Our bakery customers are replacing their tired deck ovens and want one machine that bakes a full batch and steams the dough at the start.
We need a floor-standing, ten-tray electric convection oven with steam injection.

1. Volume is 400 ovens a year. Works cost should stay below €3,500, with trays.
2. It takes ten trays of 600 x 700 mm, the size of our customers' trolleys. Each carries 2 kg of dough, and goods rise to 90 mm above the tray's floor.
3. Trays are loaded by hand. None may sit lower than 500 mm or higher than 1,750 mm above the floor.
4. It bakes at up to 230 °C and browns all ten trays alike.
5. The baker can give a steam shot of at least 120 ml of water. Customers have mains water at 200 to 600 kPa on a G3/4 male hose end, and a 50 mm waste hose.
6. The supply is 380 V, three phases with neutral and earth, 50 Hz. The oven may draw 22 kW at most.
7. It stands in a bay 1,300 mm wide and 1,700 mm deep, under a hood at 2,150 mm. This includes handles, pipes and wheels in any position.
8. Staff roll it out to clean the floor and lock it in place again. It should weigh 250 kg or less with empty trays.
9. The door opens by at least 95°. The handle needs 70 N at most, and every tray can be seen with the door shut.
10. Opening the door stops heat, fans and water. A separate safety device cuts the heat by 320 °C and is reset by hand.
11. Whatever holds the trays comes out without tools. The baking space is washed with water and detergent.
12. Side panels and door handle stay below 70 °C in a 30 °C bakery.

**Design reasoning**

## What the batch asks for

Ten trays carry 20 kg of dough. Warming it by 80 K and drying off a tenth takes about 20 × (3 × 80 + 0.1 × 2,260) = 9.3 MJ, or 7.8 kW over a 20-minute bake. The rest of the 22 kW is for preheating and for recovery after the door has been open. Two banks of 9.5 kW and two 0.37 kW motors come to about 20 kW, or 30 A.

A pitch of 110 mm leaves 108 mm between a tray's floor and the runners above. The ten levels then lie 585 to 1,575 mm above the floor. The chamber is 700 wide, 1,250 high and 942 deep inside.

## Where air and steam come from

| Choice | Taken | Rejected | Why |
|---|---|---|---|
| Fans | Two, 525 mm apart | One in the middle | No tray is more than 271 mm above or below a fan axis; with one fan the bottom tray would be about 530 mm away |
| Place | Behind the trays | Beside them | Baffle to motor cowl takes 488 mm. With trays, far wall, insulation and electric bay, that makes 1,313 mm across, over the bay's 1,300 |
| Steam | Water thrown by the fans onto the heaters | Instant boiler | At 8.3 g/s a boiler needs 8.3 × 2.6 = 22 kW more, which the supply lacks |

Each 330 mm wheel draws air through the baffle and throws it across three ring elements. The sheath inside the chamber carries 9,500 W / 2,314 cm² = 4.1 W/cm².

The wheels hang directly on the motors, which saves belts and bearings. A 3 kg wheel 180 mm out gives 5.3 N·m, and the shaft extension adds 0.6. That is 22 MPa in the motor's bare 14 mm shaft. Each motor stands on a 3 mm folded shelf, bolted through the skin to an upright channel with cross ribs.

A regulator holds the water at 0.5 l/min. Check valves keep the riser full between shots, and a 1.2 mm jet faces each wheel. A flap on the vent lies shut by its own weight and lifts for surplus steam.

## A chamber that grows inside a cold body

From 20 to 230 °C the chamber lengthens by 942 × 210 × 17 × 10⁻⁶ = 3.4 mm. It is welded to the front frame, and its rear foot slides on the base. Where the fan shafts pass through, a sprung PTFE ring slides on the end of a sleeve, so the wall moves and the shaft doesn't. The baffle moves with the chamber toward the wheels.

Ceramic fibre 40 mm thick covers five faces. At 0.06 W/m·K and 170 K across it, it passes about 255 W/m². Louvred panels vent the space outside. Switchgear has its own bay behind a partition, and the water valve sits below it.

A 15 mm sill at the door keeps water on the chamber floor until it drains.

## Racks that lift out

Runners sit on 25 x 3 bars, each with a 20 x 3 rib behind. The rib raises the bar's second moment of area from 56 to about 6,460 mm⁴. A rack lifts 16 mm off its pegs and comes out by hand. The baffle has four thumb screws, which also clamp a grille behind each of its sides. The grilles are separate, because they have to pass between the rack pegs before they slide out to the walls.

## A door that seals with one hand

The door is a folded box with two panes, between which room air rises. Its inner sheet floats on silicone, so that it can grow without bowing the door. The hollow gasket is squeezed from 19 to 15 mm. At an assumed 0.1 N/mm over 4 m that is 400 N, half of it at the latch. The lever's nose rides up a ramp that ends at 14°, which should need about 50 N at the grip. Slots in the strike and at the pivots set the squeeze.

## Materials and processes for 400 a year

The cost aim keeps outer skins in 430 and most other pieces in laser-cut sheet. Only the tray, at 4,000 a year, earns its own press tool. Aluminium trays also save about 0.47 m² × 1 mm × 5.2 g/cm³ = 2.4 kg each over steel.

| Pieces | Material | Process | What it asks of the shape |
|---|---|---|---|
| Outer skins, roof, header, partition | 430, 1 mm | Laser or punch, fold | Holes clear of bends; louvres all one way |
| Stand, front frame, posts | 304, 2 mm; foot plates 6 mm | Laser, fold, TIG | Flanges long enough for the die |
| Motor shelves and rail | 304, 3 mm | Laser, fold; the rail's ribs are TIG welded | Bends of 4 mm inside radius |
| Chamber | 304, 1 and 1.5 mm | Laser, fold, TIG, passivate | Seams open to the torch |
| Door shell and liner; stiles | 304, 1.5; 1 mm | Laser; shell and stiles folded | Slots for heat and adjustment |
| Wheels | 304, 1.5 and 2 mm | Laser, weld, balance | Slots that place the blades |
| Shafts, hubs, flanges | 304 bar | Turn, drill; broach or mill the keyways | Clearance round the moving shaft |
| Bushes; shaft seals | Bronze; PTFE | Turn | Unlike materials where pieces rub |
| Trays | Aluminium 3003, 1 mm | Press, roll the rim round a wire | Sloped walls, 4 mm inside radii |

The main bought parts are the motors, heaters, castors, glass, gasket, insulation, water valve and fittings, switchgear, trap and fasteners. Four castors of 120 kg would hold 480 kg on an even floor. On an uneven one, two diagonal castors can take nearly all of the 315 kg of oven and dough, or 158 kg each, which is too much for them. As the door opens, its 37 kg or so move about 690 mm along the 1,315 mm between these two, which puts another 37 × 690 / 1,315 = 19 kg on the front one at the hinge side. Each castor is therefore rated at 200 kg, against 158 + 19 = 177 kg with the load centred between the two. Wheels that all trail 32 mm the same way can add 315 × 32 / 1,315 = 8 kg, which makes 185 kg. The legs suit a castor 118 mm tall.

## Order of building

1. Weld base and stand, then the chamber to its front frame. Passivate these two together.
2. Wrap the chamber, set it on the base, and add posts, motor rail, partition, roof and header.
3. Fit castors, heaters and sensors, then the motor skin, seals, shelves and motors. The wheels go in from the front.
4. Connect the pipes and fit the service skin, side grilles, baffle and racks.
5. Wire the oven, close the sides, put in the trays, hang the door and set its squeeze.
6. Fit drip tray and trap, and test earth, rotation, heat and steam.

## Check against the brief

| Need | Verdict |
|---|---|
| 1 Cost | Not shown: the works cost with trays must be worked out before release. Served by 430 skins, folded sheet, direct drive and a single press tool |
| 2 Trays | Met: ten of 600 x 700, with 108 mm clear. Rack sag under load to be tested |
| 3 Loading height | Met: 585 to 1,575 mm |
| 4 Baking | 230 °C and even browning to be tested |
| 5 Steam | 8.3 ml/s × 20 s = 167 ml, or about 156 ml with empty lances; to be tested at 200 and 600 kPa. Inlet G3/4 and 50 mm drain: met |
| 6 Supply | Met: about 20 kW |
| 7 Space | Met: 1,040 mm over the louvres and about 1,120 with castors swung out; 1,525 deep from grip to water inlet; 1,941 high |
| 8 Rolling, mass | Braked castors: met on an even floor. On an uneven one it isn't shown, since 185 kg against 200 kg rests on an estimated mass: weigh the load on each castor before release, and fit stronger ones if it passes 200 kg. Mass missed: estimated at 295 kg, still to be weighed. Thinner skins can't save 45 kg, since side panels, rear skins and roof weigh only about 5.3 m² × 1 mm × 7.7 g/cm³ = 41 kg in all. Will the buyer accept 295 kg? |
| 9 Door | Met: 105°, and the window spans all levels. Handle force to be tested |
| 10 Safety | Met by the wiring: the door switch drops the fan contactor, which feeds heat and water control. The wheels coast, though, so their run-down time is to be tested. Open gaps of 55 mm beside the baffle and 35 mm above and below it would let a hand in to them. Grilles with 10 mm slots therefore close the sides, and the baffle leaves only 18 mm at its ends. Through such a gap a hand reaches 120 mm at most (ISO 13857), and the wheels are 176 mm away. Browning must be tested with the grilles in place. The cut-out opens at 290 °C |
| 11 Cleaning | Racks lift out without tools: met. The chamber's seams are welded tight, but its shaft seals and heater gaskets must be tested for leaks in washing. The chamber floor is flat, so the last of the washing water must be wiped out |
| 12 Touch temperature | To be tested |

These trade-offs remain:

- The intake collars clear the wheels by 10.5 mm cold, but by only about 7 mm hot.
- Insulation is pressed to 32 mm over the two heater backing plates.
- The grilles and the taller baffle halve the air's way out, from 1,788 to 917 cm². That is still more than the 653 cm² of the intakes.
- When the baffle is put back, each grille must be held on its brackets until the thumb screws catch it.
- The 1.2 mm jets can scale up, so each lance comes off with one nut. The lower jet gets about 55 % of the water.
- The motor mounts have estimated natural frequencies of 18 and 28.5 Hz, either side of the running speed of 23.3 Hz. This must be measured on the first oven, and it rules out a 60 Hz version without a stiffer mount.

The cost, the castor loads, the tests above and the buyer's answer on mass are open and hold up the release. If that answer is no, 45 kg must be found in the stand, chamber and door, and the model that follows has no such lighter design.

design.py (build123d, millimetres) builds the pieces and their assembly, and ends with product, the parts list, where each made piece names the folder of its shop programs. Its other words: bodies: what moves as one, the first standing still; joins: how the copies of a body hold; joints: a tree, each at 0 in the pose drawn; after: joints that move first; holds_by: the pair that keeps a setting, or hand, or load; lifts_off: kept on by its weight, or free to be pulled out; stops: copies that meet at the end of a range; rolls: how it runs on the floor; cables: drawn only; order: each copy with the way it comes from, and how far; show: about six seconds of the product at work; comes_out: pulls right out; along: threaded on before the wire is fixed; carries: the load of its use; yearly: how many are made in a year; spec: the ratings, loads, sizes and flows of such a product. Part 1 of 3:

FILE: design.py
"""Ten-tray electric convection oven with steam injection, 20 kW."""
from math import asin, cos, degrees, radians, sin, sqrt

from build123d import *


# Body: x runs back to the rear skin at 0, and heights count from the body's middle
DEPTH, HALF_W, HALF_H, MID = 1030, 510, 695, 1115
SKIN, SHEET, PLATE, HEAVY = 1, 1.5, 2, 3  # gauges
HEAVY_R = 4  # inside radius of the heavy gauge's bends
INNER = HALF_W - SKIN
WRAP, SEAM_Y, SEAM_GAP = 60, 30, 0.5
ROOF_Z, ROOF_RIM, FRAME_TOP, STIFF_TOP = HALF_H - SKIN, 25, HALF_H + 1, 660
POST_W, POST_H, POST_X, POST_Z = 100, 1386, 4, -2
PANEL_SCREW_X, PANEL_SCREW_Z, PANEL_NOTCH = 80, (-570, 0, 570), 50
LOUVRE_L, LOUVRE_W, LOUVRE_H = 46, 20, 10
LOUVRE_X, LOUVRE_ROWS, LOUVRE_PITCH, LOUVRE_Z = (-376, -253, 253, 376), 18, 74.5, 4
LOUVRES = [(x, LOUVRE_Z + (row - (LOUVRE_ROWS - 1) / 2) * LOUVRE_PITCH) for x in LOUVRE_X for row in range(LOUVRE_ROWS)]
RAIL_Y, RAIL_LIP, BAY_Y, BAY_FLANGE = (-178, 48), 30, 376, 35
RAIL_SCREWS = [(y, z) for y in (-142, -10) for z in (-542, 542)]
BAY_SCREWS = [(358, z) for z in (-600, 0, 600)]
PORT, PORT_D, SPARE_PORT = (465, -618), 38, (454, -430)
HEADER_X, HEADER_DEEP, HEADER_TOP, HEADER_NOTCH = -1015, 42, 785, 428
CONDUIT, CONDUIT_D, CONDUIT_R, CONDUIT_TURN, CONDUIT_LEGS = (-1000, -496, 795), 12, 25, 25, (28, 113)
CONDUIT_FOOT = (CONDUIT[0] + 2 * CONDUIT_R * cos(radians(CONDUIT_TURN)), CONDUIT[1] + 2 * CONDUIT_R * sin(radians(CONDUIT_TURN)))

# Stand
STAND_D, STAND_TOP = 980, -HALF_H - PLATE
LEG_H, LEG_TOP, LEG_FOOT, LIP, APRON_H, APRON_IN = 300, 170, 90, 30, 100, 4
FOOT_T, STEM_IN, WHEEL_D, TRAIL = 6, 35, 80, 32
CASTOR_H = MID + STAND_TOP - LEG_H

# Chamber
AXIS_Y, CH_W, CH_H, CH_R, CH_BACK, WOOL, SILL = -90, 700, 1250, 12, -86, 40, 15
JOINT_Y, TIE_X, TIE_D = 0, (-290, -850), 1.2
CH_D, WALL_Y = DEPTH - PLATE + CH_BACK, AXIS_Y + CH_W / 2
VENT, VENT_D, VENT_L, DRAIN, DRAIN_D, DRAIN_L = (-420, JOINT_Y), 60, 114, (-600, JOINT_Y), 50, 114
TRAP_R, TRAP_SEAT = 50, 25
ROD_D, ROD_EYE, ROD_OFF, ROD_FRONT, ROD_HANDLE, ROD_BEND, FLAP_W, FLAP_OPEN = 8, 8.4, 42, HEADER_X - 35, 60, 16, 72, 120
DAMPER = (VENT[0], VENT[1] + ROD_OFF, CH_H / 2 + SKIN + VENT_L - ROD_D / 2)
SLEEVE_D, SLEEVE_L, SHAFT_PORT = 45, 60, 60
TRAY_W, TRAY_L, TRAY_RIM, TRAYS, TRAY_PITCH, TRAY_X, TRAY_Z = 600, 700, 20, 10, 110, -630, -530
TRAY_CORNER, TRAY_EDGE, TRAY_BEND, RIM_WIRE, CURL = 30, 18, 4.5, 3, 240
CURL_R, WIRE_IN = (RIM_WIRE + SKIN) / 2, RIM_WIRE / 2 + SKIN
RUNNER_L, RUNNER_W, RUNNER_H, RUNNER_LIP, RUNNER_Y, FLARE_L, FLARE = 700, 50, 25, 13, 303.5, 32, 20
RACK_X, RACK_Z, RACK_BAR, RACK_LIFT, RIB_DEEP, RIB_L = (-350, -910), 560, 25, 16, 20, 1050
PEG_SPIGOT, PEG_NECK, PEG_GAP, PEG_HEAD, PEG_H = 6, 8, HEAVY + 0.5, 13, 6
BRACKET_W, RACK_STAND, BAFFLE_X = 30, CH_W / 2 - RUNNER_Y - HEAVY, -234
BAFFLE_W, BAFFLE_H, BAFFLE_LIP, BAFFLE_STAND = 590, 1214, 35, CH_BACK - BAFFLE_X - SKIN  # the side grilles lie between baffle and brackets
INTAKE_D, COLLAR_H, COLLAR_GAP, SPOKES = 272, 25, 12, 8
BAFFLE_SCREWS = [(y, z) for y in (-270, 270) for z in (-565, 565)]
GRILLE_Y, GRILLE_LIP, GRILLE_IN = (255, CH_W / 2 - 2), 15, 55  # slid in by so much, a grille passes the rack pegs
GRILLE_SLOTS = [(303 + 17 * k, 150 * n - 525) for k in range(3) for n in range(8)]
LAMP, LAMP_D, PROBE, CUT_OUT = (-780, 0), 50, (-150, -45), (-150, 520)

# Fan drives; the motors have the IEC 71 B3 faces: shaft 14 x 30, key 5, holes 112 x 90
FANS, MOTOR_X, MOTOR_H, MOTOR_FOOT, MOTOR_SHAFT, MOTOR_KEY = (-259, 266), 43, 71, 8, 14, 5
MOTOR_BOLTS = [(x, y) for x in (45, 135) for y in (-56, 56)]
SHELF_L, SHELF_W, SHELF_H, SHELF_TIP, SHELF_KNEE = 288, 170, 95, 18, 34
SHELF_BOLT_Y, SHELF_BOLT_Z, RIB_OFF, RIB_PLAY = 67, (-30, -82), 16, 0.2
SHELF_BOLTS = [(y, z) for y in (-SHELF_BOLT_Y, SHELF_BOLT_Y) for z in SHELF_BOLT_Z]
RAIL_RIBS = [z - MOTOR_H + v for z in FANS for v in (SHELF_BOLT_Z[0] + RIB_OFF, SHELF_BOLT_Z[1] - RIB_OFF)]
FLANGE_D, FLANGE_T, BOSS_D, BOSS_H, SEAL_D, SEAL_T, GUARD_D = 155, 8, 60, 19, 56, 6, 40
FLANGE_BOLTS = [(67.5 * cos(radians(a)), 67.5 * sin(radians(a))) for a in range(0, 360, 60)]
FLANGE_SCREWS = [(AXIS_Y + u, z + v) for z in FANS for u, v in FLANGE_BOLTS]
SHELF_SCREWS = [(AXIS_Y + u, z - MOTOR_H + v) for z in FANS for u, v in SHELF_BOLTS]
SHAFT_X, SHAFT_D, SHAFT_NECK, SHAFT_L, SHAFT_BORE, SLOT_L, SET_SCREW_Z = MOTOR_X - 1, 28, 147, 181, 31, 27, 10
HUB_D, HUB_L, HUB_BORE, HUB_SPIGOT, KEY_W, KEY_L, KEY_Z, KEY_FLOOR, KEYWAY = 44, 35, 20, 36, 6, 25, 164, 6.5, 12.8
FAN_X, FAN_D, EYE_D, BLADES, BLADE_W, BLADE_H, BLADE_R, TAB = SHAFT_X - SHAFT_NECK, 330, 230, 12, 56, 90, 135, 20
HUB_SEAT, KEYWAY_W, SLOT_W, SLOT_TOP, END_TAP, WASHER_T, LOCK_T = HUB_BORE - 0.03, KEY_W + 0.04, MOTOR_KEY + 0.04, 9.3, 19, 6, 2
SHRINK_BORE, RELIEF_D, KEY_HOLE, SEAL_RIM, SEAL_X = MOTOR_SHAFT - 0.02, 6, 7, 8, CH_BACK + SHEET + SLEEVE_L
SPRING_D, SPRING_WIRE, SPRING_FREE, SPRING_SEAT, SPRING_GRIP = 48, 2.5, 33, 3, 0.08
SPRING_L, KEY_HOLE_Z = SEAL_T + SPRING_SEAT - SEAL_X - SEAL_RIM, SHAFT_X - SET_SCREW_Z - SEAL_T - BOSS_H
CABLE_Y, CABLE_HOLE = 8, 16

# Heaters
RING_R, RING_D, RING_X, RING_LEG, CLIP_Y, PIN_Y = 220, 16, (-115, -150, -185), 40, -248, 425
HEATER_SCREW_X, HEATER_SCREW_Z, HEATER_PLATE, HEATER_GASKET = (-115, -185), 62, (-208, -74, -92, 74), 2
HEATER_T, HEATER_WASHER, LOOP_W, LOOP_H, LOOP_R, LOOP_BAND = 8, 1, 98, 140, 10, 4
BANK_LEGS = [(x, v) for x in RING_X for v in (-RING_LEG, RING_LEG)]
HEATER_LEGS = [(x, z + v) for z in FANS for x, v in BANK_LEGS]
HEATER_BOLTS = [(x, v) for x in HEATER_SCREW_X for v in (-HEATER_SCREW_Z, 0, HEATER_SCREW_Z)]
HEATER_SCREWS = [(x, z + v) for z in FANS for x, v in HEATER_BOLTS]

# Water
WATER, VALVE_SCREW, VALVE_D, VALVE_SEAT = (450, -505), 26, 32, -SKIN - HEAVY
VALVE_SCREWS = [(WATER[0] + u, WATER[1] + v) for u in (-VALVE_SCREW, VALVE_SCREW) for v in (-VALVE_SCREW, VALVE_SCREW)]
NECK_D, NECK_WALL, NECK_X, NECK_RUN, NECK_BEND, NECK_RISE, NECK_R, NECK_DROP = 20, 2, 10, 34, 30, 732, 118, 604
SOCKET_D, SOCKET_L, SOCKET_NECK, SOCKET_NUT, SOCKET_SEAT, SOCKET_FLATS = 38, 46, 28, 24, 12, 36
G34, G34_CORE, G34_DEEP = 26.44, 24.65, 15  # G3/4 inlet, ISO 228
PIPE_D, PIPE_X, PIPE_R, PIPE_STOP, PIPE_BOW, VALVE_OUT, COIL_X = 8, -20, 24, 10, 55, 50, -95
LANCE_X, LANCE_Y, LANCE_Z, LANCE_TIP, WELD_SOCKET, LANCE_SEAT = -220, 270, 85, 45, 8, 20
LANCE_WALL, CHECK_D, CHECK_L = 2, 6, 7  # lances and wall pipes are narrow, since they boil dry between shots and must fill quickly
WALL_PIPE_L, LANCES = PIPE_X - PIPE_STOP - CH_BACK + WELD_SOCKET, [z + LANCE_Z for z in FANS]
FEED_LEGS = (WATER[0] - VALVE_OUT - AXIS_Y - LANCE_Y + PIPE_BOW, PIPE_BOW - PIPE_STOP, LANCES[0] - WATER[1])
RISER_LEGS = (PIPE_BOW, PIPE_BOW, LANCES[1] - LANCES[0])
NOZZLE_D, NOZZLE_L, NOZZLE_SEAT, NOZZLE_FLOOR, JET_D, JET_Z = 12, 22, 14, 5, 1.2, 8

# Door
DOOR_X, DOOR_T, DOOR_EDGE, DOOR_H, DOOR_Z, SWING = -1103, 58, 375, 1386, -1, 105
PIVOT, HINGE_T, HINGE_X, HINGE_EDGE = (-1075, -497), 6, (-1143, -988), -432
STOP_R, STOP_AT, BLOCK_T, BLOCK_SCREW, DOOR_SET = 45, 72, 12, 110, 2
STOP = (STOP_R * cos(radians(STOP_AT)), STOP_R * sin(radians(STOP_AT)))
BUSH_D, BUSH_RIM, PIN_D, PIN_FIT, PIN_THREAD, PIN_L = 14, 3, 9, 8.8, 24, 41
PIVOT_BOSS, PIVOT_BOSS_T = 22, 6
WINDOW_W, WINDOW_H, WINDOW_R, GLASS, GLAZING, BITE = 500, 1100, 40, 4, 5, 0.5
DOOR_VENTS, DUCT = [(x, AXIS_Y + y) for x in (14, 28) for y in range(-186, 187, 124)], 36
BREAK_T, BREAK_W, EDGING_W, STILE_Y, STILE_H = 3, 20, 10, (-471, 309), 1350
SHELL_T, DOOR_W, DOOR_Y = DOOR_T - SHEET - BREAK_T, DOOR_EDGE + HALF_W, (DOOR_EDGE - HALF_W) / 2
LINER_Y, LINER_Z, SHOULDER_D, LINER_FLOAT = (-488, 322), (-600, 0, 600), 8, 13
LINER_SCREWS = [(y, DOOR_Z + z) for y in LINER_Y for z in LINER_Z]
GASKET_Y, GASKET_H, GASKET_W, GASKET_FREE = (-470, 290), 1310, 22, 19  # squeezed by 4, and clear of the door's swinging edge
BARB_Y, BARB_Z = (GASKET_Y[0] + GASKET_W / 2, GASKET_Y[1] - GASKET_W / 2), (GASKET_H - GASKET_W) / 2
BARBS = [(y, z) for y in BARB_Y for z in range(-600, 601, 200)] + [(y, z) for y in range(-400, 201, 200) for z in (-BARB_Z, BARB_Z)]
LATCH_Y, LEVER_W, LEVER_T, LEVER_NOSE, LEVER_L, LEVER_OFF, LATCH_PAD, STRIKE_Y, STRIKE_T = 340, 30, 10, 70, 150, 3, 8, 386, 5
LEVER_BORE, LEVER_PLAY, LATCH_RIM = 16, 1, 6
STRIKE_H, STRIKE_SET, STRIKE_BOLTS = 50, 4, [(-24, 12), (-24, 38)]
LATCH_STOP = (LATCH_Y - LEVER_W / 2 - 6.5, -LEVER_W / 2 - 6.5)
DRIP_X, DRIP_W, DRIP_H, DRIP_RIM, DRIP_HANGER = (-1060, -1018), 720, 50, 30, 520
DRIP_SCREWS = [(-998, AXIS_Y + y) for y in (-220, 220)]

# Bushes: bore, shank, its length, rim, its height
GUARD_BUSH = (SHAFT_D + 5, GUARD_D + 0.08, 12, 50, 14)  # its rim keeps fingers off the shaft, which never touches it
SHAFT_SEAL = (SHAFT_D + 0.1, SPRING_D - 2 * SPRING_WIRE + SPRING_GRIP, 4, SEAL_D, SEAL_RIM)
PIVOT_BUSH = (PIN_D, BUSH_D + 0.06, 12, 22, BUSH_RIM)
LATCH_BUSH = (8.5, LEVER_BORE - 0.08, LEVER_T + LEVER_OFF + LEVER_PLAY, 36, LATCH_RIM)

# Electrics
CONTROL_Y, CONTROLLER_Z, BUTTON_Z, ISOLATOR_Z, CUTOUT, BUTTON_D, REED_D = 442, 430, 300, 190, 92, 22, 20
ISOLATOR_SCREWS = [(u, v) for u in (-24, 24) for v in (-24, 24)]
SENSOR, BUZZER, EARTH, SENSOR_SEAL = (350, 560), (-400, 742), (-420, -330), 1.5
CLEAT, CLEAT_SCREW, CLEAT_H = (-200, PORT[1]), 20, 26
CLEAT_SCREWS = [(CLEAT[0], CLEAT[1] + v) for v in (-CLEAT_SCREW, CLEAT_SCREW)]
DIN_X, DIN_Z, DIN_L, DIN_SCREWS, DIN_H = -590, -110, 520, (-230, 230), 80
DIN_UNITS = {"Terminal block": (-376, 5), "Main breaker": (-450, 3), "Control breaker": (-490, 1), "Heat contactor": (-540, 4),
             "Fan contactor": (-635, 6), "Motor breaker": (-730, 4)}  # place, and pairs of terminals
BREAKER_PITCH = -80  # one motor breaker for each motor
POLE, POLE_Y = 18, BAY_Y + 35
UNIT_DEEP, BUTTON_DEEP, BUZZER_DEEP, SENSOR_DEEP = 70, 45, 22, 90  # from the panel to the terminals

CLEAR5, CLEAR6, CLEAR8, CLINCH5, CLINCH6 = 5.5, 6.6, 9, 6.4, 8.7
UP, DOWN, REAR, FRONT, RIGHT, LEFT = (0, 0, 1), (0, 0, -1), (1, 0, 0), (-1, 0, 0), (0, 1, 0), (0, -1, 0)


# ---- Features ----

def corners(u0, v0, u1, v1):
    return [(u0, v0), (u1, v0), (u1, v1), (u0, v1)]


def arc(r, start, size):
    return Edge.make_circle(r, start_angle=start, end_angle=start + size)


def plate(plane, t, outline, r=0, mode=Mode.ADD):
    """A flat of thickness t, with its corners rounded by r."""
    with BuildSketch(plane) as flat:
        with BuildLine():
            Polyline(outline, close=True)
        make_face()
        if r:
            fillet(flat.vertices(), r)
    extrude(flat.sketch, t, dir=plane.z_dir, mode=mode)


def web(plane, t, u0, v0, u1, v1):
    """A rectangular flat; gives its left, top, right and bottom edges to fold on."""
    a, b, c, d = outline = corners(u0, v0, u1, v1)
    plate(plane, t, outline)
    return (a, d), (d, c), (c, b), (b, a)


def fold(plane, edge, t, height, way=1, trim=(0, 0), outline=None, r=None, angle=90):
    """A flange on the left of an edge, bent up (way 1) or down (-1); gives the flange's plane."""
    r = r or t
    a, b = (plane.from_local_coords(p) for p in edge)
    along, length = (b - a).normalized(), (b - a).length - sum(trim)
    rise, ray = plane.z_dir * (t + r if way > 0 else -r), Vector(0, -2 * (r + t) * way)
    centre, axis = a + along * trim[0] + rise, Axis((0, 0, 0), along * way)
    with BuildSketch(Plane(centre, plane.z_dir.cross(along), along)) as bend:
        with BuildLine():
            Polyline((0, 0), ray, ray.rotate(Axis.Z, way * angle), close=True)
        make_face()
        Circle(r + t, mode=Mode.INTERSECT)
        Circle(r, mode=Mode.SUBTRACT)
    extrude(bend.sketch, length, dir=along)
    wall = Plane(centre - rise.rotate(axis, angle), along, plane.z_dir.rotate(axis, angle))
    plate(wall, t, outline or corners(0, 0, length, height - r - t))
    return wall


def holes(plane, d, points=((0, 0),), reach=6):
    with BuildSketch(plane) as pattern:
        with Locations(*points):
            Circle(d / 2)
    extrude(pattern.sketch, reach, both=True, mode=Mode.SUBTRACT)


def window(plane, w, h, r, points=((0, 0),), reach=6):
    with BuildSketch(plane) as pattern:
        with Locations(*points):
            RectangleRounded(w, h, r)
    extrude(pattern.sketch, reach, both=True, mode=Mode.SUBTRACT)


def slots(plane, length, width, points=((0, 0),), reach=6):
    with BuildSketch(plane) as pattern:
        with Locations(*points):
            SlotOverall(length, width)
    extrude(pattern.sketch, reach, both=True, mode=Mode.SUBTRACT)


def boss(d, z0, z1, plane=Plane.XY, hexagon=False, mode=Mode.ADD):
    with BuildSketch(plane.offset(z0)) as section:
        RegularPolygon(d / 2, 6, major_radius=False) if hexagon else Circle(d / 2)
    extrude(section.sketch, z1 - z0, dir=plane.z_dir, mode=mode)


def bore(d, z0, z1, plane=Plane.XY, hexagon=False):
    boss(d, z0, z1, plane, hexagon, Mode.SUBTRACT)


def turned(*profile, mode=Mode.ADD):
    """A revolve about z through (diameter, z) points."""
    with BuildSketch(Plane.XZ) as section:
        with BuildLine():
            Polyline([(d / 2, z) for d, z in profile], close=True)
        make_face()
    revolve(section.sketch, Axis.Z, mode=mode)


def drilled(d, mouth, bottom, point=140):
    tip = bottom + (d / 2 if bottom > mouth else -d / 2) * cos(radians(point / 2)) / sin(radians(point / 2))
    turned((0, mouth), (d, mouth), (d, bottom), (0, tip), mode=Mode.SUBTRACT)


def band(w, h, r, width, z0, z1, mode=Mode.ADD):
    """A rounded frame, w by h outside."""
    with BuildSketch(Plane.XY.offset(z0)) as ring:
        RectangleRounded(w, h, r)
        RectangleRounded(w - 2 * width, h - 2 * width, r - width, mode=Mode.SUBTRACT)
    extrude(ring.sketch, z1 - z0, mode=mode)


def piped(path, d, wall=0):
    with BuildSketch(Plane(path @ 0, z_dir=path % 0)) as section:
        Circle(d / 2)
        if wall:
            Circle(d / 2 - wall, mode=Mode.SUBTRACT)
    sweep(section.sketch, path)


def make_tube(d, wall, length):
    with BuildPart() as p:
        boss(d, 0, length)
        bore(d - 2 * wall, 0, length)
    return p.part


# ---- Stand ----

def make_leg():
    """Origin at the top of its outer corner."""
    b, face = 2 * PLATE, Plane((0, 0, 0), REAR, RIGHT)
    top, knee, foot = (LEG_TOP - b, 0), (LEG_TOP - b, APRON_H), (LEG_FOOT - b, LEG_H)
    with BuildPart() as p:
        plate(face, PLATE, [(b, 0), top, knee, foot, (b, LEG_H)])
        top2, knee2, foot2 = ((v, u - b) for u, v in (top, knee, foot))
        other = fold(face, ((b, 0), (b, LEG_H)), PLATE, 0, outline=[(0, 0), (LEG_H, 0), foot2, knee2, top2])
        fold(face, (knee, top), PLATE, LIP, trim=(2, 0))
        fold(face, (foot, knee), PLATE, LIP, trim=(10, 6))
        fold(other, (top2, knee2), PLATE, LIP, trim=(0, 2))
        fold(other, (knee2, foot2), PLATE, LIP, trim=(6, 10))
    return p.part


def make_foot_plate():
    a, b, c = PLATE, LEG_FOOT - 6, LIP
    with BuildPart() as p:
        plate(Plane.XY, FOOT_T, [(a, a), (b, a), (b, c), (c, b), (a, b)], 4)
        holes(Plane.XY, 13, [(STEM_IN, STEM_IN)])
    return p.part


def make_apron(span):
    half, face = span / 2 - LEG_TOP, Plane((0, 0, 0), REAR, RIGHT)
    with BuildPart() as p:
        _, lower, _, upper = web(face, PLATE, -half, 2 * PLATE, half, APRON_H - 2 * PLATE)
        for edge in (lower, upper):
            fold(face, edge, PLATE, LIP)
    return p.part


def make_side_apron():
    return make_apron(STAND_D)


def make_end_apron():
    return make_apron(2 * HALF_W)


def make_base():
    with BuildPart() as p:
        plate(Plane.XY, PLATE, corners(-DEPTH, -HALF_W, 0, HALF_W), 2)
        holes(Plane.XY, DRAIN_D + 8, [DRAIN])  # room for the hot chamber to grow
        holes(Plane.XY, CLINCH5, DRIP_SCREWS)
        holes(Plane.XY, 10, [(2 * PIPE_X, y) for y in (AXIS_Y + LANCE_Y, WATER[0] - VALVE_OUT)])  # weep holes under the pipe joints
    return p.part

# ---- Frame and skins ----

def make_front_frame():
    face, b = Plane.YZ, 2 * PLATE
    with BuildPart() as p:
        left, top, right, _ = web(face, PLATE, -INNER + PLATE, -HALF_H, INNER - PLATE, FRAME_TOP - b)
        for edge in (left, right, top):
            fold(face, edge, PLATE, WRAP)
        window(face, CH_W, CH_H - SILL, CH_R, [(AXIS_Y, SILL / 2)])  # the sill keeps water on the floor for the drain
        window(face, CUTOUT, CUTOUT, 0.5, [(CONTROL_Y, CONTROLLER_Z)])
        holes(face, BUTTON_D + 0.3, [(CONTROL_Y, BUTTON_Z)])
        holes(face, REED_D + 0.3, [SENSOR])
        holes(face, 12, [(CONTROL_Y, ISOLATOR_Z)])
        holes(face, CLEAR5, [(CONTROL_Y + u, ISOLATOR_Z + v) for u, v in ISOLATOR_SCREWS])
        holes(face, 5, BARBS)
    return p.part


def make_post():
    face, trim = Plane((0, 0, 0), REAR, RIGHT), POST_H / 2 - STIFF_TOP
    with BuildPart() as p:
        inner, *_ = web(face, PLATE, 2 * PLATE - POST_W, -POST_H / 2, 0, POST_H / 2)
        fold(face, inner, PLATE, 16, trim=(trim, trim))
        holes(face, CLINCH5, [(POST_X - PANEL_SCREW_X, z) for z in PANEL_SCREW_Z])
    return p.part


def drive_holes(face, bolt):
    """What passes through the rear skin and the rail behind it."""
    holes(face, SHAFT_PORT, [(AXIS_Y, z) for z in FANS])
    holes(face, bolt, RAIL_SCREWS + FLANGE_SCREWS + SHELF_SCREWS)
    holes(face, CABLE_HOLE, [(CABLE_Y, z) for z in FANS])

def make_motor_rail():
    face, top = Plane.YZ.offset(-HEAVY), POST_H - HALF_H
    with BuildPart() as p:
        left, _, right, _ = web(face, HEAVY, RAIL_Y[0], -HALF_H, RAIL_Y[1], top)
        fold(face, left, HEAVY, -CH_BACK - SHEET - WOOL - SKIN, -1, (0, top - STIFF_TOP), r=HEAVY_R)  # keeps the blanket on the chamber
        fold(face, right, HEAVY, RAIL_LIP, -1, (top - STIFF_TOP, 0), r=HEAVY_R)
        drive_holes(face, CLINCH6)
    return p.part


def make_rail_rib():
    # Welded across the rail above and below each shelf's bolts, so that the motors don't rock at their running speed
    y0, y1 = RAIL_Y[0] - HEAVY_R + RIB_PLAY, RAIL_Y[1] + HEAVY_R - RIB_PLAY
    with BuildPart() as p:
        plate(Plane.XY.offset(-HEAVY / 2), HEAVY, corners(-RAIL_LIP, y0, -HEAVY, y1))
        chamfer(p.edges().filter_by(Axis.Z).group_by(Axis.X)[-1], HEAVY_R)
    return p.part


def make_partition():
    face = Plane.XZ
    with BuildPart() as p:
        front, _, rear, _ = web(face, SKIN, PLATE - DEPTH + 2 * SKIN, -HALF_H, -3 * SKIN, STIFF_TOP)
        for edge in (front, rear):
            fold(face, edge, SKIN, BAY_FLANGE)
        window(face, 230, 150, 15, [(-135, z) for z in FANS])
        window(face, 90, 90, 15, [PROBE, CUT_OUT, LAMP])
        holes(face, CABLE_HOLE, [(PIPE_X, WATER[1])])
        holes(face, CLINCH5, [(DIN_X + x, DIN_Z) for x in DIN_SCREWS] + CLEAT_SCREWS)
        holes(face, 6, [EARTH])
        holes(Plane.YZ, CLINCH6, [(y - BAY_Y, z) for y, z in BAY_SCREWS])
        window(Plane.YZ.offset(-DEPTH), 36, 30, 6, [(SENSOR[0] - BAY_Y - 4, SENSOR[1])])
    return p.part


def make_roof():
    face, b, half = Plane.XY.offset(-SKIN), 2 * SKIN, INNER - PLATE
    with BuildPart() as p:
        for edge in web(face, SKIN, WRAP - DEPTH + b, -half + b, -SKIN - HEAVY - b, half - b):
            fold(face, edge, SKIN, ROOF_RIM, -1)
        holes(face, VENT_D + 8, [VENT])
        holes(face, CABLE_HOLE, [CONDUIT_FOOT])
    return p.part


def rear_skin(y0, y1, side):
    """One half of the back, wrapped round its corner and over the roof."""
    face = Plane.YZ.offset(-SKIN)
    left, top, right, _ = web(face, SKIN, y0, -HALF_H, y1, HALF_H - 2 * SKIN)
    fold(face, left if side < 0 else right, SKIN, WRAP, -1)
    fold(face, top, SKIN, 20, -1)
    return face


def make_motor_skin():
    with BuildPart() as p:
        face = rear_skin(2 * SKIN - HALF_W, SEAM_Y - SEAM_GAP, -1)
        drive_holes(face, 7)
    return p.part


def make_service_skin():
    with BuildPart() as p:
        face = rear_skin(SEAM_Y + SEAM_GAP, HALF_W - 2 * SKIN, 1)
        holes(face, 7, BAY_SCREWS)
        holes(face, CLEAR5, VALVE_SCREWS)
        holes(face, VALVE_D + 1, [WATER])
        holes(face, PORT_D, [PORT])
        holes(face, 5, [(PORT[0] + u, PORT[1] + v) for u in (-27, 27) for v in (-2, -25)] + [(PORT[0] + 36, PORT[1] + 16)])
        window(face, 9, 16, 4, [SPARE_PORT])
        holes(face, 5, [(SPARE_PORT[0] + u, SPARE_PORT[1] + v) for u, v in ((-25, -2), (18, -15), (-14, 16), (20, 16))])
    return p.part


def make_side_panel():
    face, half, w, h = Plane.XZ.offset(-SKIN), DEPTH / 2 - WRAP - SEAM_GAP, LOUVRE_W / 2, LOUVRE_H
    with BuildPart() as hood:
        plate(Plane.XZ.offset(-w), 2 * w, [(-LOUVRE_L / 2, 0), (LOUVRE_L / 2, 0), (LOUVRE_L / 2 - h, h), (h - LOUVRE_L / 2, h)])
        plate(Plane.YZ.offset(-LOUVRE_L / 2), LOUVRE_L, [(-w, 0), (w, 0), (-w, h)], mode=Mode.INTERSECT)
    with BuildPart() as p:
        _, top, _, bottom = web(face, SKIN, -half, 2 * SKIN - HALF_H, half, HALF_H - 2 * SKIN)
        fold(face, top, SKIN, 20, -1)
        fold(face, bottom, SKIN, 20, -1, (PANEL_NOTCH, PANEL_NOTCH))
        holes(face, CLEAR5, [(side * (DEPTH / 2 - PANEL_SCREW_X), POST_Z + z) for side in (-1, 1) for z in PANEL_SCREW_Z])
        for level, mode in ((SKIN, Mode.ADD), (0, Mode.SUBTRACT)):
            with Locations(face.offset(level)):
                with Locations(*LOUVRES):
                    add(hood.part, mode=mode)
    return p.part


def header_outline(half, bottom, top):
    """Notched at both ends to pass over the hinge plate."""
    step = HINGE_T + 0.5
    return [(-half, step), (-HEADER_NOTCH, step), (-HEADER_NOTCH, bottom), (HEADER_NOTCH, bottom), (HEADER_NOTCH, step), (half, step), (half, top), (-half, top)]


def make_header():
    face, b = Plane.YZ, 2 * SKIN
    outline = header_outline(HALF_W - b, b, HEADER_TOP - FRAME_TOP - b)
    low_left, _, sill_left, sill_right, _, low_right, high_right, high_left = outline
    with BuildPart() as p:
        plate(face, SKIN, outline)
        fold(face, (high_left, high_right), SKIN, HEADER_DEEP)
        fold(face, (sill_right, sill_left), SKIN, 30)
        for edge in ((low_left, high_left), (high_right, low_right)):
            end = fold(face, edge, SKIN, HEADER_DEEP - b)
            fold(end, ((0, HEADER_DEEP - 2 * b), (high_left[1] - low_left[1], HEADER_DEEP - 2 * b)), SKIN, 25)
        holes(Plane.XY.offset(HEADER_TOP - FRAME_TOP), CONDUIT_D + 0.2, [(CONDUIT[0] - HEADER_X, CONDUIT[1])])
        holes(face, BUTTON_D + 0.3, [(BUZZER[0], BUZZER[1] - FRAME_TOP)])
        holes(face, ROD_EYE, [(DAMPER[1], DAMPER[2] - FRAME_TOP)])
    return p.part


def make_header_back():
    with BuildPart() as p:
        plate(Plane.YZ, SKIN, header_outline(HALF_W - 5, 0, HEADER_TOP - FRAME_TOP - SKIN))
        holes(Plane.YZ, ROD_D + 3, [(DAMPER[1], DAMPER[2] - FRAME_TOP)])
    return p.part


def make_conduit(d=CONDUIT_D, wall=SHEET, over=0):
    """Leads the buzzer's wires from the roof into the header; its liner stands over both ends."""
    with BuildLine(Plane.XZ) as path:
        Line((0, -CONDUIT_LEGS[0] - over), (0, 0))
        ThreePointArc((0, 0), (CONDUIT_R, CONDUIT_R), (2 * CONDUIT_R, 0))
        Line((2 * CONDUIT_R, 0), (2 * CONDUIT_R, -CONDUIT_LEGS[1] - over))
    with BuildPart() as p:
        piped(path.wire(), d, wall)
    return p.part


def make_drip_tray():
    # It spans the gasket's opening, and slides forward off two thumb screws to be emptied
    face, b, rim, top = Plane.XY, 2 * SKIN, DRIP_RIM - 2 * SKIN, DRIP_H - 4 * SKIN
    u0, u1 = (DRIP_W - DRIP_HANGER) / 2, (DRIP_W + DRIP_HANGER) / 2
    with BuildPart() as p:
        front, _, rear, _ = web(face, SKIN, DRIP_X[0] + b, -DRIP_W / 2, DRIP_X[1] - b, DRIP_W / 2)
        fold(face, front, SKIN, DRIP_RIM)
        wall = fold(face, rear, SKIN, 0, outline=[(0, 0), (DRIP_W, 0), (DRIP_W, rim), (u1, rim), (u1, top), (u0, top), (u0, rim), (0, rim)])
        fold(wall, ((u0, top), (u1, top)), SKIN, 32, -1)
        slots(face.offset(DRIP_H), 40 + CLEAR5, CLEAR5, [(x + 20, y - AXIS_Y) for x, y in DRIP_SCREWS])
    return p.part


def make_drip_end():
    with BuildPart() as p:
        plate(Plane.XZ, SKIN, corners(DRIP_X[0], 0, DRIP_X[1], DRIP_RIM), 2 * SKIN)
    return p.part



def chamber_half(side):
    face, half = Plane.XZ.offset(CH_W / 2 if side < 0 else -CH_W / 2 - SKIN), CH_H / 2 - CH_R
    _, top, _, bottom = web(face, SKIN, CH_BACK - CH_D, -half, CH_BACK, half)
    for edge in (top, bottom):
        fold(face, edge, SKIN, CH_W / 2 + SKIN, side, r=CH_R)
    return face


def make_plain_wall():
    with BuildPart() as p:
        chamber_half(-1)
    return p.part


def make_heater_wall():
    with BuildPart() as p:
        face = chamber_half(1)
        holes(face, RING_D + 1, HEATER_LEGS)
        holes(face, CLEAR6, HEATER_SCREWS)
        holes(face, 10.5, [PROBE, CUT_OUT])
        holes(face, LAMP_D + 0.3, [LAMP])
        holes(Plane.XY.offset(CH_H / 2), VENT_D - 2 * SHEET, [(VENT[0], VENT[1] - AXIS_Y)])
        holes(Plane.XY.offset(-CH_H / 2), DRAIN_D - 2 * SHEET, [(DRAIN[0], DRAIN[1] - AXIS_Y)])
    return p.part


def make_backing_plate():
    """Stitched on outside the wall, which it keeps flat under the heater's gasket; it is tapped for the six bolts."""
    face = Plane.XZ.offset(-HEATER_T)
    with BuildPart() as p:
        plate(face, HEATER_T, corners(*HEATER_PLATE), 6)
        holes(face, RING_D + 1, BANK_LEGS, HEATER_T)
        holes(face, 6, HEATER_BOLTS, HEATER_T)
    return p.part


def make_chamber_back():
    """Its foot slides on the base as the chamber warms."""
    face, w, h, foot = Plane.YZ, CH_W / 2 + 4, CH_H / 2 + 4, 2 * SHEET - HALF_H
    with BuildPart() as p:
        plate(face, SHEET, corners(-w, -h, w, h), CH_R + 4)
        *_, sole = web(face, SHEET, -300, foot, 300, -h)
        fold(face, sole, SHEET, 30)
        holes(face, SLEEVE_D - 2 * SHEET, [(0, z) for z in FANS])
        holes(face, CLINCH6, [(CLIP_Y, z) for z in FANS])
        holes(face, PIPE_D + 3, [(LANCE_Y, z) for z in LANCES])
    return p.part


def make_bracket(height, hole):
    """A Z: its foot is welded to the wall at z = 0, and its head takes a peg or a clinch nut."""
    face = Plane.XZ.offset(-BRACKET_W / 2 - PLATE)
    with BuildPart() as p:
        _, head, _, foot = web(face, PLATE, -BRACKET_W / 2, 2 * PLATE, BRACKET_W / 2, height - 2 * PLATE)
        fold(face, head, PLATE, BRACKET_W)
        fold(face, foot, PLATE, BRACKET_W, -1)
        holes(Plane.XY.offset(height), hole)
    return p.part


def make_rack_bracket():
    return make_bracket(RACK_STAND, PEG_SPIGOT + 0.2)


def make_baffle_bracket():
    return make_bracket(BAFFLE_STAND, CLINCH5)


def make_rack_peg():
    with BuildPart() as p:
        turned((0, -PLATE), (PEG_SPIGOT, -PLATE), (PEG_SPIGOT, 0), (PEG_NECK, 0), (PEG_NECK, PEG_GAP), (PEG_HEAD, PEG_GAP),
               (PEG_HEAD, PEG_H - 1), (PEG_HEAD - 2, PEG_H), (0, PEG_H))
    return p.part


def make_rack_bar():
    """It hangs by its upper keyhole; the lower one is longer, and only holds it to the wall."""
    face = Plane.XZ.offset(-HEAVY / 2)
    with BuildPart() as p:
        plate(face, HEAVY, corners(-RACK_BAR / 2, -RACK_Z - 2 * RACK_LIFT, RACK_BAR / 2, RACK_Z + RACK_LIFT), 4)
        with BuildSketch(face):
            for z, spare in ((RACK_Z, 0), (-RACK_Z, 2)):
                with Locations((0, z - RACK_LIFT)):
                    Circle(PEG_HEAD / 2 + 1.5)
                    SlotOverall(RACK_LIFT + PEG_NECK / 2 + spare, PEG_NECK + 1.5, 90, align=(Align.MIN, Align.CENTER))
        extrude(amount=HEAVY, mode=Mode.SUBTRACT)
    return p.part


def make_rack_rib():
    """Stitched on edge to the back of a rack bar, with which it makes a stiff T; it passes between the brackets as the rack is lifted out."""
    with BuildPart() as p:
        Box(HEAVY, RIB_DEEP, RIB_L)
    return p.part


def make_runner():
    """A channel: its lip keeps a drawn tray from tipping, and its flared ends lead the tray in."""
    face, top = Plane.XY.offset(-SKIN), RUNNER_H - 4 * SKIN
    with BuildPart() as p:
        _, back, _, _ = web(face, SKIN, -RUNNER_L / 2, -RUNNER_W, RUNNER_L / 2, -2 * SKIN)
        wall = fold(face, back, SKIN, RUNNER_H - 2 * SKIN)
        fold(wall, ((0, top), (RUNNER_L, top)), SKIN, RUNNER_LIP, trim=(30, 30))
        for end in (((0, 2), (0, top)), ((RUNNER_L, top), (RUNNER_L, 2))):
            fold(wall, end, SKIN, FLARE_L, -1, angle=FLARE)
    return p.part


def make_tray(flange=None):
    """A pressed pan whose rim is rolled round a wire; with flange, as it leaves the press with so much flat in place of the roll."""
    low, high, edge = SKIN / 2, TRAY_RIM - SKIN / 2, TRAY_EDGE - WIRE_IN
    with BuildSketch() as floor:
        RectangleRounded(TRAY_L - 2 * TRAY_EDGE, TRAY_W - 2 * TRAY_EDGE, TRAY_CORNER - TRAY_EDGE)
    with BuildSketch(Plane.XZ.shift_origin((TRAY_L / 2 - TRAY_EDGE, 0, 0))) as wall:
        with BuildLine():
            FilletPolyline((0, low), (4, low), (9, high), (edge + (flange or 0), high), radius=TRAY_BEND)
            if not flange:
                CenterArc((edge, high - CURL_R), CURL_R, 90, -CURL)
        trace(line_width=SKIN)
    with BuildPart() as p:
        extrude(floor.sketch, SKIN)
        sweep(wall.sketch, floor.sketch.wire())
    return p.part


def make_rim_wire():
    u, v = TRAY_L / 2 - WIRE_IN, TRAY_W / 2 - WIRE_IN
    with BuildLine() as path:
        FilletPolyline((RIM_WIRE, -v), (u, -v), (u, v), (-u, v), (-u, -v), (-RIM_WIRE, -v), radius=TRAY_CORNER - WIRE_IN)
    with BuildPart() as p:
        piped(path.wire(), RIM_WIRE)
    return p.part


def make_baffle():  # its lips stop the trays clear of the intakes
    face, half = Plane.YZ.offset(-SKIN), BAFFLE_W / 2 - 2 * SKIN
    with BuildPart() as p:
        left, _, right, _ = web(face, SKIN, -half, -BAFFLE_H / 2, half, BAFFLE_H / 2)
        for edge in (left, right):
            fold(face, edge, SKIN, BAFFLE_LIP, -1)
        holes(face, 7, BAFFLE_SCREWS)
        holes(face, INTAKE_D, [(0, z) for z in FANS])
    return p.part


def make_side_grille():
    """It closes the gap between baffle and wall to fingers, and is clamped by the baffle's screws."""
    face, half = Plane.YZ, BAFFLE_H / 2
    with BuildPart() as p:
        _, _, outer, _ = web(face, SKIN, GRILLE_Y[0], -half, GRILLE_Y[1] - 2 * SKIN, half)
        fold(face, outer, SKIN, GRILLE_LIP)
        holes(face, 7, BAFFLE_SCREWS[2:])
        window(face, 10, 140, 4, GRILLE_SLOTS)
    return p.part


def make_fan_guard():
    with BuildPart() as p:
        with BuildSketch():
            Circle(INTAKE_D / 2 + 12)
            with PolarLocations(0, SPOKES):
                for r in range(34, 131, 12):
                    SlotArc(arc(r, degrees(7 / r), 360 / SPOKES - degrees(14 / r)), 8, mode=Mode.SUBTRACT)
        extrude(amount=PLATE)
    return p.part


def make_intake_collar():
    """It reaches to 10 from the wheel's ring, so that the wheel draws from the trays; the lance passes through its gap."""
    with BuildPart() as p:
        with BuildSketch(Plane.XZ):
            with Locations((INTAKE_D / 2, 0)):
                Rectangle(PLATE, COLLAR_H, align=Align.MIN)
        revolve(axis=Axis.Z, revolution_arc=360 - COLLAR_GAP)
    return p.part


def make_vent():
    return make_tube(VENT_D, SHEET, VENT_L)


def make_damper_flap():
    """Its weight shuts the vent and lets surplus steam lift it; turned past centre, it rests with its tail on the vent."""
    gap = ROD_OFF - VENT_D / 2
    tail = (gap + ROD_D / 2 * sin(radians(FLAP_OPEN))) / -cos(radians(FLAP_OPEN))
    with BuildPart() as p:
        with BuildSketch(Plane.XY.offset(ROD_D / 2)):
            with Locations((0, -ROD_OFF)):
                Circle(FLAP_W / 2)
                Rectangle(FLAP_W / 2, ROD_OFF + tail, align=(Align.CENTER, Align.MIN))
            with Locations((0, 0.5 - gap)):
                Rectangle(HEAVY + 1, 2 * tail, align=(Align.CENTER, Align.MIN), mode=Mode.SUBTRACT)
        extrude(amount=SHEET)
    return p.part


def make_damper_lug():
    wall, r = VENT_D / 2 - ROD_OFF, ROD_D + 1
    with BuildPart() as p:
        plate(Plane.YZ.offset(-HEAVY / 2), HEAVY, [(wall, 0), (wall, -24), (wall + 4, -24), (r, -r), (r, 0)])
        boss(2 * r, -HEAVY / 2, HEAVY / 2, Plane.YZ)
        holes(Plane.YZ, ROD_EYE)
    return p.part


def make_damper_rod():
    """It runs over the roof and through the header, where its end is bent to a handle."""
    with BuildLine() as path:
        FilletPolyline((FLAP_W / 4, 0), (ROD_FRONT - VENT[0], 0), (ROD_FRONT - VENT[0], -ROD_HANDLE), radius=ROD_BEND)
    with BuildPart() as p:
        piped(path.wire(), ROD_D)
    return p.part


def make_drain():
    return make_tube(DRAIN_D, SHEET, DRAIN_L)


def make_sleeve():  # the shaft seal lies on its faced end
    return make_tube(SLEEVE_D, SHEET, SLEEVE_L)

# ---- Fan drive ----

def make_shelf():
    face, b = Plane.XY.offset(-HEAVY), HEAVY + HEAVY_R
    half, run, deep = SHELF_W / 2 - b, SHELF_L - 2 * b, SHELF_H - b
    cheek = [(0, 0), (run, 0), (run, SHELF_TIP - b), (SHELF_KNEE - b, deep), (0, deep)]
    with BuildPart() as p:
        _, far, tip, near = web(face, HEAVY, b, -half, SHELF_L - b, half)
        fold(face, tip, HEAVY, SHELF_TIP, -1, r=HEAVY_R)
        wall = fold(face, far, HEAVY, 0, -1, outline=cheek, r=HEAVY_R)
        fold(wall, ((0, 0), (0, deep)), HEAVY, 38, -1, (10, 0), r=HEAVY_R)
        wall = fold(face, near, HEAVY, 0, -1, outline=[(run - u, v) for u, v in cheek], r=HEAVY_R)
        fold(wall, ((run, deep), (run, 0)), HEAVY, 38, -1, (0, 10), r=HEAVY_R)
        window(face, 32, 76, 4)  # the seal flange dips through here
        holes(face, 7, [(MOTOR_X + x, y) for x, y in MOTOR_BOLTS])
        holes(Plane.YZ, 7, SHELF_BOLTS)
    return p.part


def make_seal_plate():
    with BuildPart() as p:
        boss(FLANGE_D, 0, SEAL_T)
        holes(Plane.XY, SHAFT_PORT + 14)
        holes(Plane.XY, CLEAR6, [(v, u) for u, v in FLANGE_BOLTS])
    return p.part


def make_shaft_flange():
    with BuildPart() as p:
        turned((GUARD_D, 0), (FLANGE_D - 4, 0), (FLANGE_D, 2), (FLANGE_D, FLANGE_T - 1), (FLANGE_D - 2, FLANGE_T),
               (BOSS_D, FLANGE_T), (BOSS_D, BOSS_H - 1), (BOSS_D - 2, BOSS_H), (GUARD_D, BOSS_H))
        bore(SPRING_D - SPRING_GRIP, 0, SPRING_SEAT)
        holes(Plane.XY, CLEAR6, [(v, u) for u, v in FLANGE_BOLTS], FLANGE_T)
    return p.part


def make_bush(inside, outside, length, rim_d, rim):
    """Its rim stands on z = 0 and its shank points down."""
    with BuildPart() as p:
        turned((inside, rim), (rim_d, rim), (rim_d, 0), (outside, 0), (outside, 0.5 - length), (outside - 1, -length), (inside, -length))
    return p.part


def make_guard_bush():
    with BuildPart() as p:
        add(make_bush(*GUARD_BUSH))
        bore(KEY_HOLE, 0, BOSS_D, Plane((0, 0, KEY_HOLE_Z), z_dir=LEFT))  # the way to the set screw
    return p.part

def make_shaft_seal():
    # It centres itself on the shaft and slides on the sleeve's end as the chamber grows
    return make_bush(*SHAFT_SEAL)  # its PTFE is a carbon-filled grade


def make_seal_spring():
    # It presses the seal on the sleeve with 9 N cold and 13 N hot; its end coils grip seal and flange, so that the seal can't turn
    return make_tube(SPRING_D, SPRING_WIRE, SPRING_L)


def make_fan_shaft():  # warmed and shrunk on the motor's shaft, so that the joint has no play
    with BuildPart() as p:
        turned((0, 0), (SHAFT_D - 1, 0), (SHAFT_D, 0.5), (SHAFT_D, SHAFT_NECK - 1), (SHAFT_D - 2, SHAFT_NECK), (HUB_SEAT, SHAFT_NECK),
               (HUB_SEAT, SHAFT_L - 1), (HUB_SEAT - 2, SHAFT_L), (0, SHAFT_L))
        bore(SHRINK_BORE, 0, SHAFT_BORE)
        drilled(MOTOR_SHAFT - 0.5, 0, SHAFT_BORE + 2)
        drilled(8, SHAFT_L, SHAFT_L - END_TAP)
        drilled(6.8, SHAFT_L, SHAFT_L - END_TAP - 4)
        plate(Plane.XY, SLOT_L, corners(0, -SLOT_W / 2, SLOT_TOP, SLOT_W / 2), mode=Mode.SUBTRACT)
        bore(RELIEF_D, 0, SHAFT_D, Plane((0, 0, SLOT_L), z_dir=REAR))  # the keyway runs out in this hole
        with BuildSketch(Plane.YZ.offset(KEY_FLOOR)):
            with Locations((0, KEY_Z)):
                SlotOverall(KEY_L, KEY_W, 90)
        extrude(amount=SHAFT_D, mode=Mode.SUBTRACT)
        bore(6, 0, SHAFT_D, Plane((0, 0, SET_SCREW_Z), z_dir=RIGHT))
    return p.part


def make_fan_hub():
    with BuildPart() as p:
        turned((HUB_BORE, 0), (HUB_SPIGOT, 0), (HUB_SPIGOT, PLATE), (HUB_D, PLATE), (HUB_D, HUB_L - 1), (HUB_D - 2, HUB_L), (HUB_BORE, HUB_L))
        plate(Plane.XY, HUB_L, corners(0, -KEYWAY_W / 2, KEYWAY, KEYWAY_W / 2), mode=Mode.SUBTRACT)
    return p.part


def make_hub_washer():
    with BuildPart() as p:
        boss(32, 0, WASHER_T)
        holes(Plane.XY, CLEAR8)
    return p.part


def fan_plate(t, eye):
    with BuildSketch() as disc:
        Circle(FAN_D / 2)
        Circle(eye / 2, mode=Mode.SUBTRACT)
        with PolarLocations(BLADE_R, BLADES):
            Rectangle(TAB + 0.2, SHEET + 0.2, mode=Mode.SUBTRACT)
    extrude(disc.sketch, t)


def make_fan_disc():
    with BuildPart() as p:
        fan_plate(PLATE, HUB_SPIGOT + 0.2)
    return p.part


def make_fan_ring():
    with BuildPart() as p:
        fan_plate(SHEET, EYE_D)
    return p.part


def make_fan_blade():
    face = Plane.XZ.offset(-SHEET / 2)
    with BuildPart() as p:
        plate(face, SHEET, corners(-BLADE_W / 2, 0, BLADE_W / 2, BLADE_H))
        plate(face, SHEET, corners(-TAB / 2, -PLATE, TAB / 2, BLADE_H + SHEET))
    return p.part


# ---- Water ----

def make_gooseneck():
    x, top = NECK_RUN + NECK_BEND, NECK_BEND + NECK_RISE
    with BuildLine(Plane.XZ) as path:
        Line((0, 0), (NECK_RUN, 0))
        RadiusArc((NECK_RUN, 0), (x, NECK_BEND), -NECK_BEND)
        Line((x, NECK_BEND), (x, top))
        ThreePointArc((x, top), (x + NECK_R, top + NECK_R), (x + 2 * NECK_R, top))
        Line((x + 2 * NECK_R, top), (x + 2 * NECK_R, top - NECK_DROP))
    with BuildPart() as p:
        piped(path.wire(), NECK_D, NECK_WALL)
    return p.part


def make_inlet_socket():
    """G3/4 female and spanner flats below, a weld socket for the gooseneck above."""
    way, seat = NECK_D - 2 * NECK_WALL, SOCKET_L - SOCKET_SEAT
    with BuildPart() as p:
        turned((G34, 0), (SOCKET_D - 2, 0), (SOCKET_D, 1), (SOCKET_D, SOCKET_NUT), (SOCKET_NECK, SOCKET_NUT + 5), (SOCKET_NECK, SOCKET_L - 1), (SOCKET_NECK - 2, SOCKET_L),
               (NECK_D + 0.2, SOCKET_L), (NECK_D + 0.2, seat), (way, seat), (way, G34_DEEP + 5), (G34_CORE, G34_DEEP + 5), (G34_CORE, G34_DEEP), (G34, G34_DEEP))
        boss(SOCKET_FLATS, 0, SOCKET_L, hexagon=True, mode=Mode.INTERSECT)
    return p.part


def make_bow(first, last, span):
    """A U of pipe that gives as the chamber grows; its back stands on the origin, and its legs point along y."""
    with BuildLine(Plane.YZ) as path:
        FilletPolyline((first, 0), (0, 0), (0, span), (last, span), radius=PIPE_R)
    with BuildPart() as p:
        piped(path.wire(), PIPE_D, 1)
    return p.part


def make_feed_pipe():  # it takes the water through the partition, away from the switchgear
    return make_bow(*FEED_LEGS)


def make_riser():
    return make_bow(*RISER_LEGS)


def make_wall_pipe():
    return make_tube(PIPE_D, LANCE_WALL, WALL_PIPE_L)


def make_lance():
    # It ends in the wheel's intake, and comes off with one nut for descaling or to free wheel and heater
    with BuildLine() as path:
        FilletPolyline((CH_BACK - LANCE_SEAT, LANCE_Y), (LANCE_X, LANCE_Y), (LANCE_X, LANCE_TIP), radius=PIPE_R)
    with BuildPart() as p:
        piped(path.wire(), PIPE_D, LANCE_WALL)
    return p.part


def make_nozzle():
    # Its jet looks at the wheel; the lower one takes 55 % of the regulator's 8 ml a second and the upper one 45 %
    with BuildPart() as p:
        turned((0, 0), (NOZZLE_D - 2, 0), (NOZZLE_D, 1), (NOZZLE_D, NOZZLE_L), (0, NOZZLE_L))
        drilled(PIPE_D + 0.1, NOZZLE_L, NOZZLE_SEAT)
        drilled(PIPE_D - 2, NOZZLE_L, NOZZLE_FLOOR)
        bore(JET_D, 0, NOZZLE_D, Plane((0, 0, JET_Z), z_dir=RIGHT))
    return p.part


def make_valve_bracket():
    # A channel from the partition to the corner post; it carries the valve and the gooseneck
    face = Plane.YZ.offset(-HEAVY)
    with BuildPart() as p:
        _, top, _, bottom = web(face, HEAVY, BAY_Y, WATER[1] - 35, INNER - PLATE, WATER[1] + 35)
        for edge in (top, bottom):
            fold(face, edge, HEAVY, RAIL_LIP, -1, r=HEAVY_R)
        holes(face, VALVE_D + 1, [WATER])
        holes(face, CLEAR5, VALVE_SCREWS)
    return p.part


# ---- Door ----

def make_hinge_plate():
    with BuildPart() as p:
        plate(Plane.XY, HINGE_T, corners(HINGE_X[0] - PIVOT[0], -HALF_W - PIVOT[1], HINGE_X[1] - PIVOT[0], HINGE_EDGE - PIVOT[1]), 8)
        holes(Plane.XY, 12)
        with BuildSketch():  # the door's stop runs in this slot
            SlotArc(arc(STOP_R, STOP_AT - 3, SWING + 2.5), 13.8)
        extrude(amount=HINGE_T, mode=Mode.SUBTRACT)
    return p.part


def make_pivot_boss():
    # Welded on the hinge plate and tapped with it, for a thread of one diameter
    with BuildPart() as p:
        boss(PIVOT_BOSS, 0, PIVOT_BOSS_T)
        holes(Plane.XY, 12)
    return p.part


def make_pivot_pin():
    with BuildPart() as p:
        turned((0, 0), (10, 0), (12, 1), (12, PIN_THREAD - 1), (PIN_FIT, PIN_THREAD), (PIN_FIT, PIN_L - 1), (PIN_FIT - 2, PIN_L), (0, PIN_L))
        Box(14, 2, 4, mode=Mode.SUBTRACT)  # screwdriver slot
    return p.part


def make_pivot_bush():
    return make_bush(*PIVOT_BUSH)


def make_pivot_block():
    with BuildPart() as p:
        plate(Plane.XY, BLOCK_T, corners(-23, -10.5, 23, BLOCK_SCREW + 14), 4)
        holes(Plane.XY, BUSH_D, reach=BLOCK_T)
        holes(Plane.XY, 8, [STOP], BLOCK_T)
        holes(Plane.XY, 6, [(0, BLOCK_SCREW)], BLOCK_T)
    return p.part


def make_door_shell():
    face, b, (x, y) = Plane.YZ, 2 * SHEET, (PIVOT[0] - DOOR_X, PIVOT[1])
    with BuildPart() as p:
        for edge in web(face, SHEET, b - HALF_W, b - DOOR_H / 2, DOOR_EDGE - b, DOOR_H / 2 - b):
            fold(face, edge, SHEET, SHELL_T)
        window(face, WINDOW_W, WINDOW_H, WINDOW_R, [(AXIS_Y, 0)])
        holes(face, CLEAR8, [(LATCH_Y, 0), LATCH_STOP])
        for z in (-DOOR_H / 2, DOOR_H / 2):
            for d, (u, v) in ((BUSH_D + 0.5, (0, 0)), (CLEAR8, STOP), (CLEAR6, (0, BLOCK_SCREW))):
                slots(Plane.XY.offset(z), d + 2 * DOOR_SET, d, [(x + u, y + v)])  # the pivot blocks slide in these to set the squeeze
            window(Plane.XY.offset(z), 10, 110, 4, DOOR_VENTS)  # room air rises between the panes
    return p.part


def liner_sheet(plane, mode=Mode.ADD):
    with BuildSketch(plane) as flat:
        RectangleRounded(DOOR_W - 6, DOOR_H - 6, 3)
    extrude(flat.sketch, SHEET, mode=mode)


def make_door_liner():
    # It floats on silicone under shoulder screws, so that its heat neither bows the door nor reaches its face
    with BuildPart() as p:
        liner_sheet(Plane.YZ.shift_origin((0, DOOR_Y, 0)))
        window(Plane.YZ, WINDOW_W, WINDOW_H, WINDOW_R, [(AXIS_Y, 0)])
        holes(Plane.YZ, REED_D + 0.3, [(SENSOR[0], SENSOR[1] - DOOR_Z)])
        holes(Plane.YZ, SHOULDER_D + 0.3, [(LINER_Y[0], 0)])  # it grows from this point
        slots(Plane.YZ, LINER_FLOAT, SHOULDER_D + 0.3, [(LINER_Y[1], 0)])
        holes(Plane.YZ, LINER_FLOAT, [(y, z) for y in LINER_Y for z in LINER_Z if z])
    return p.part
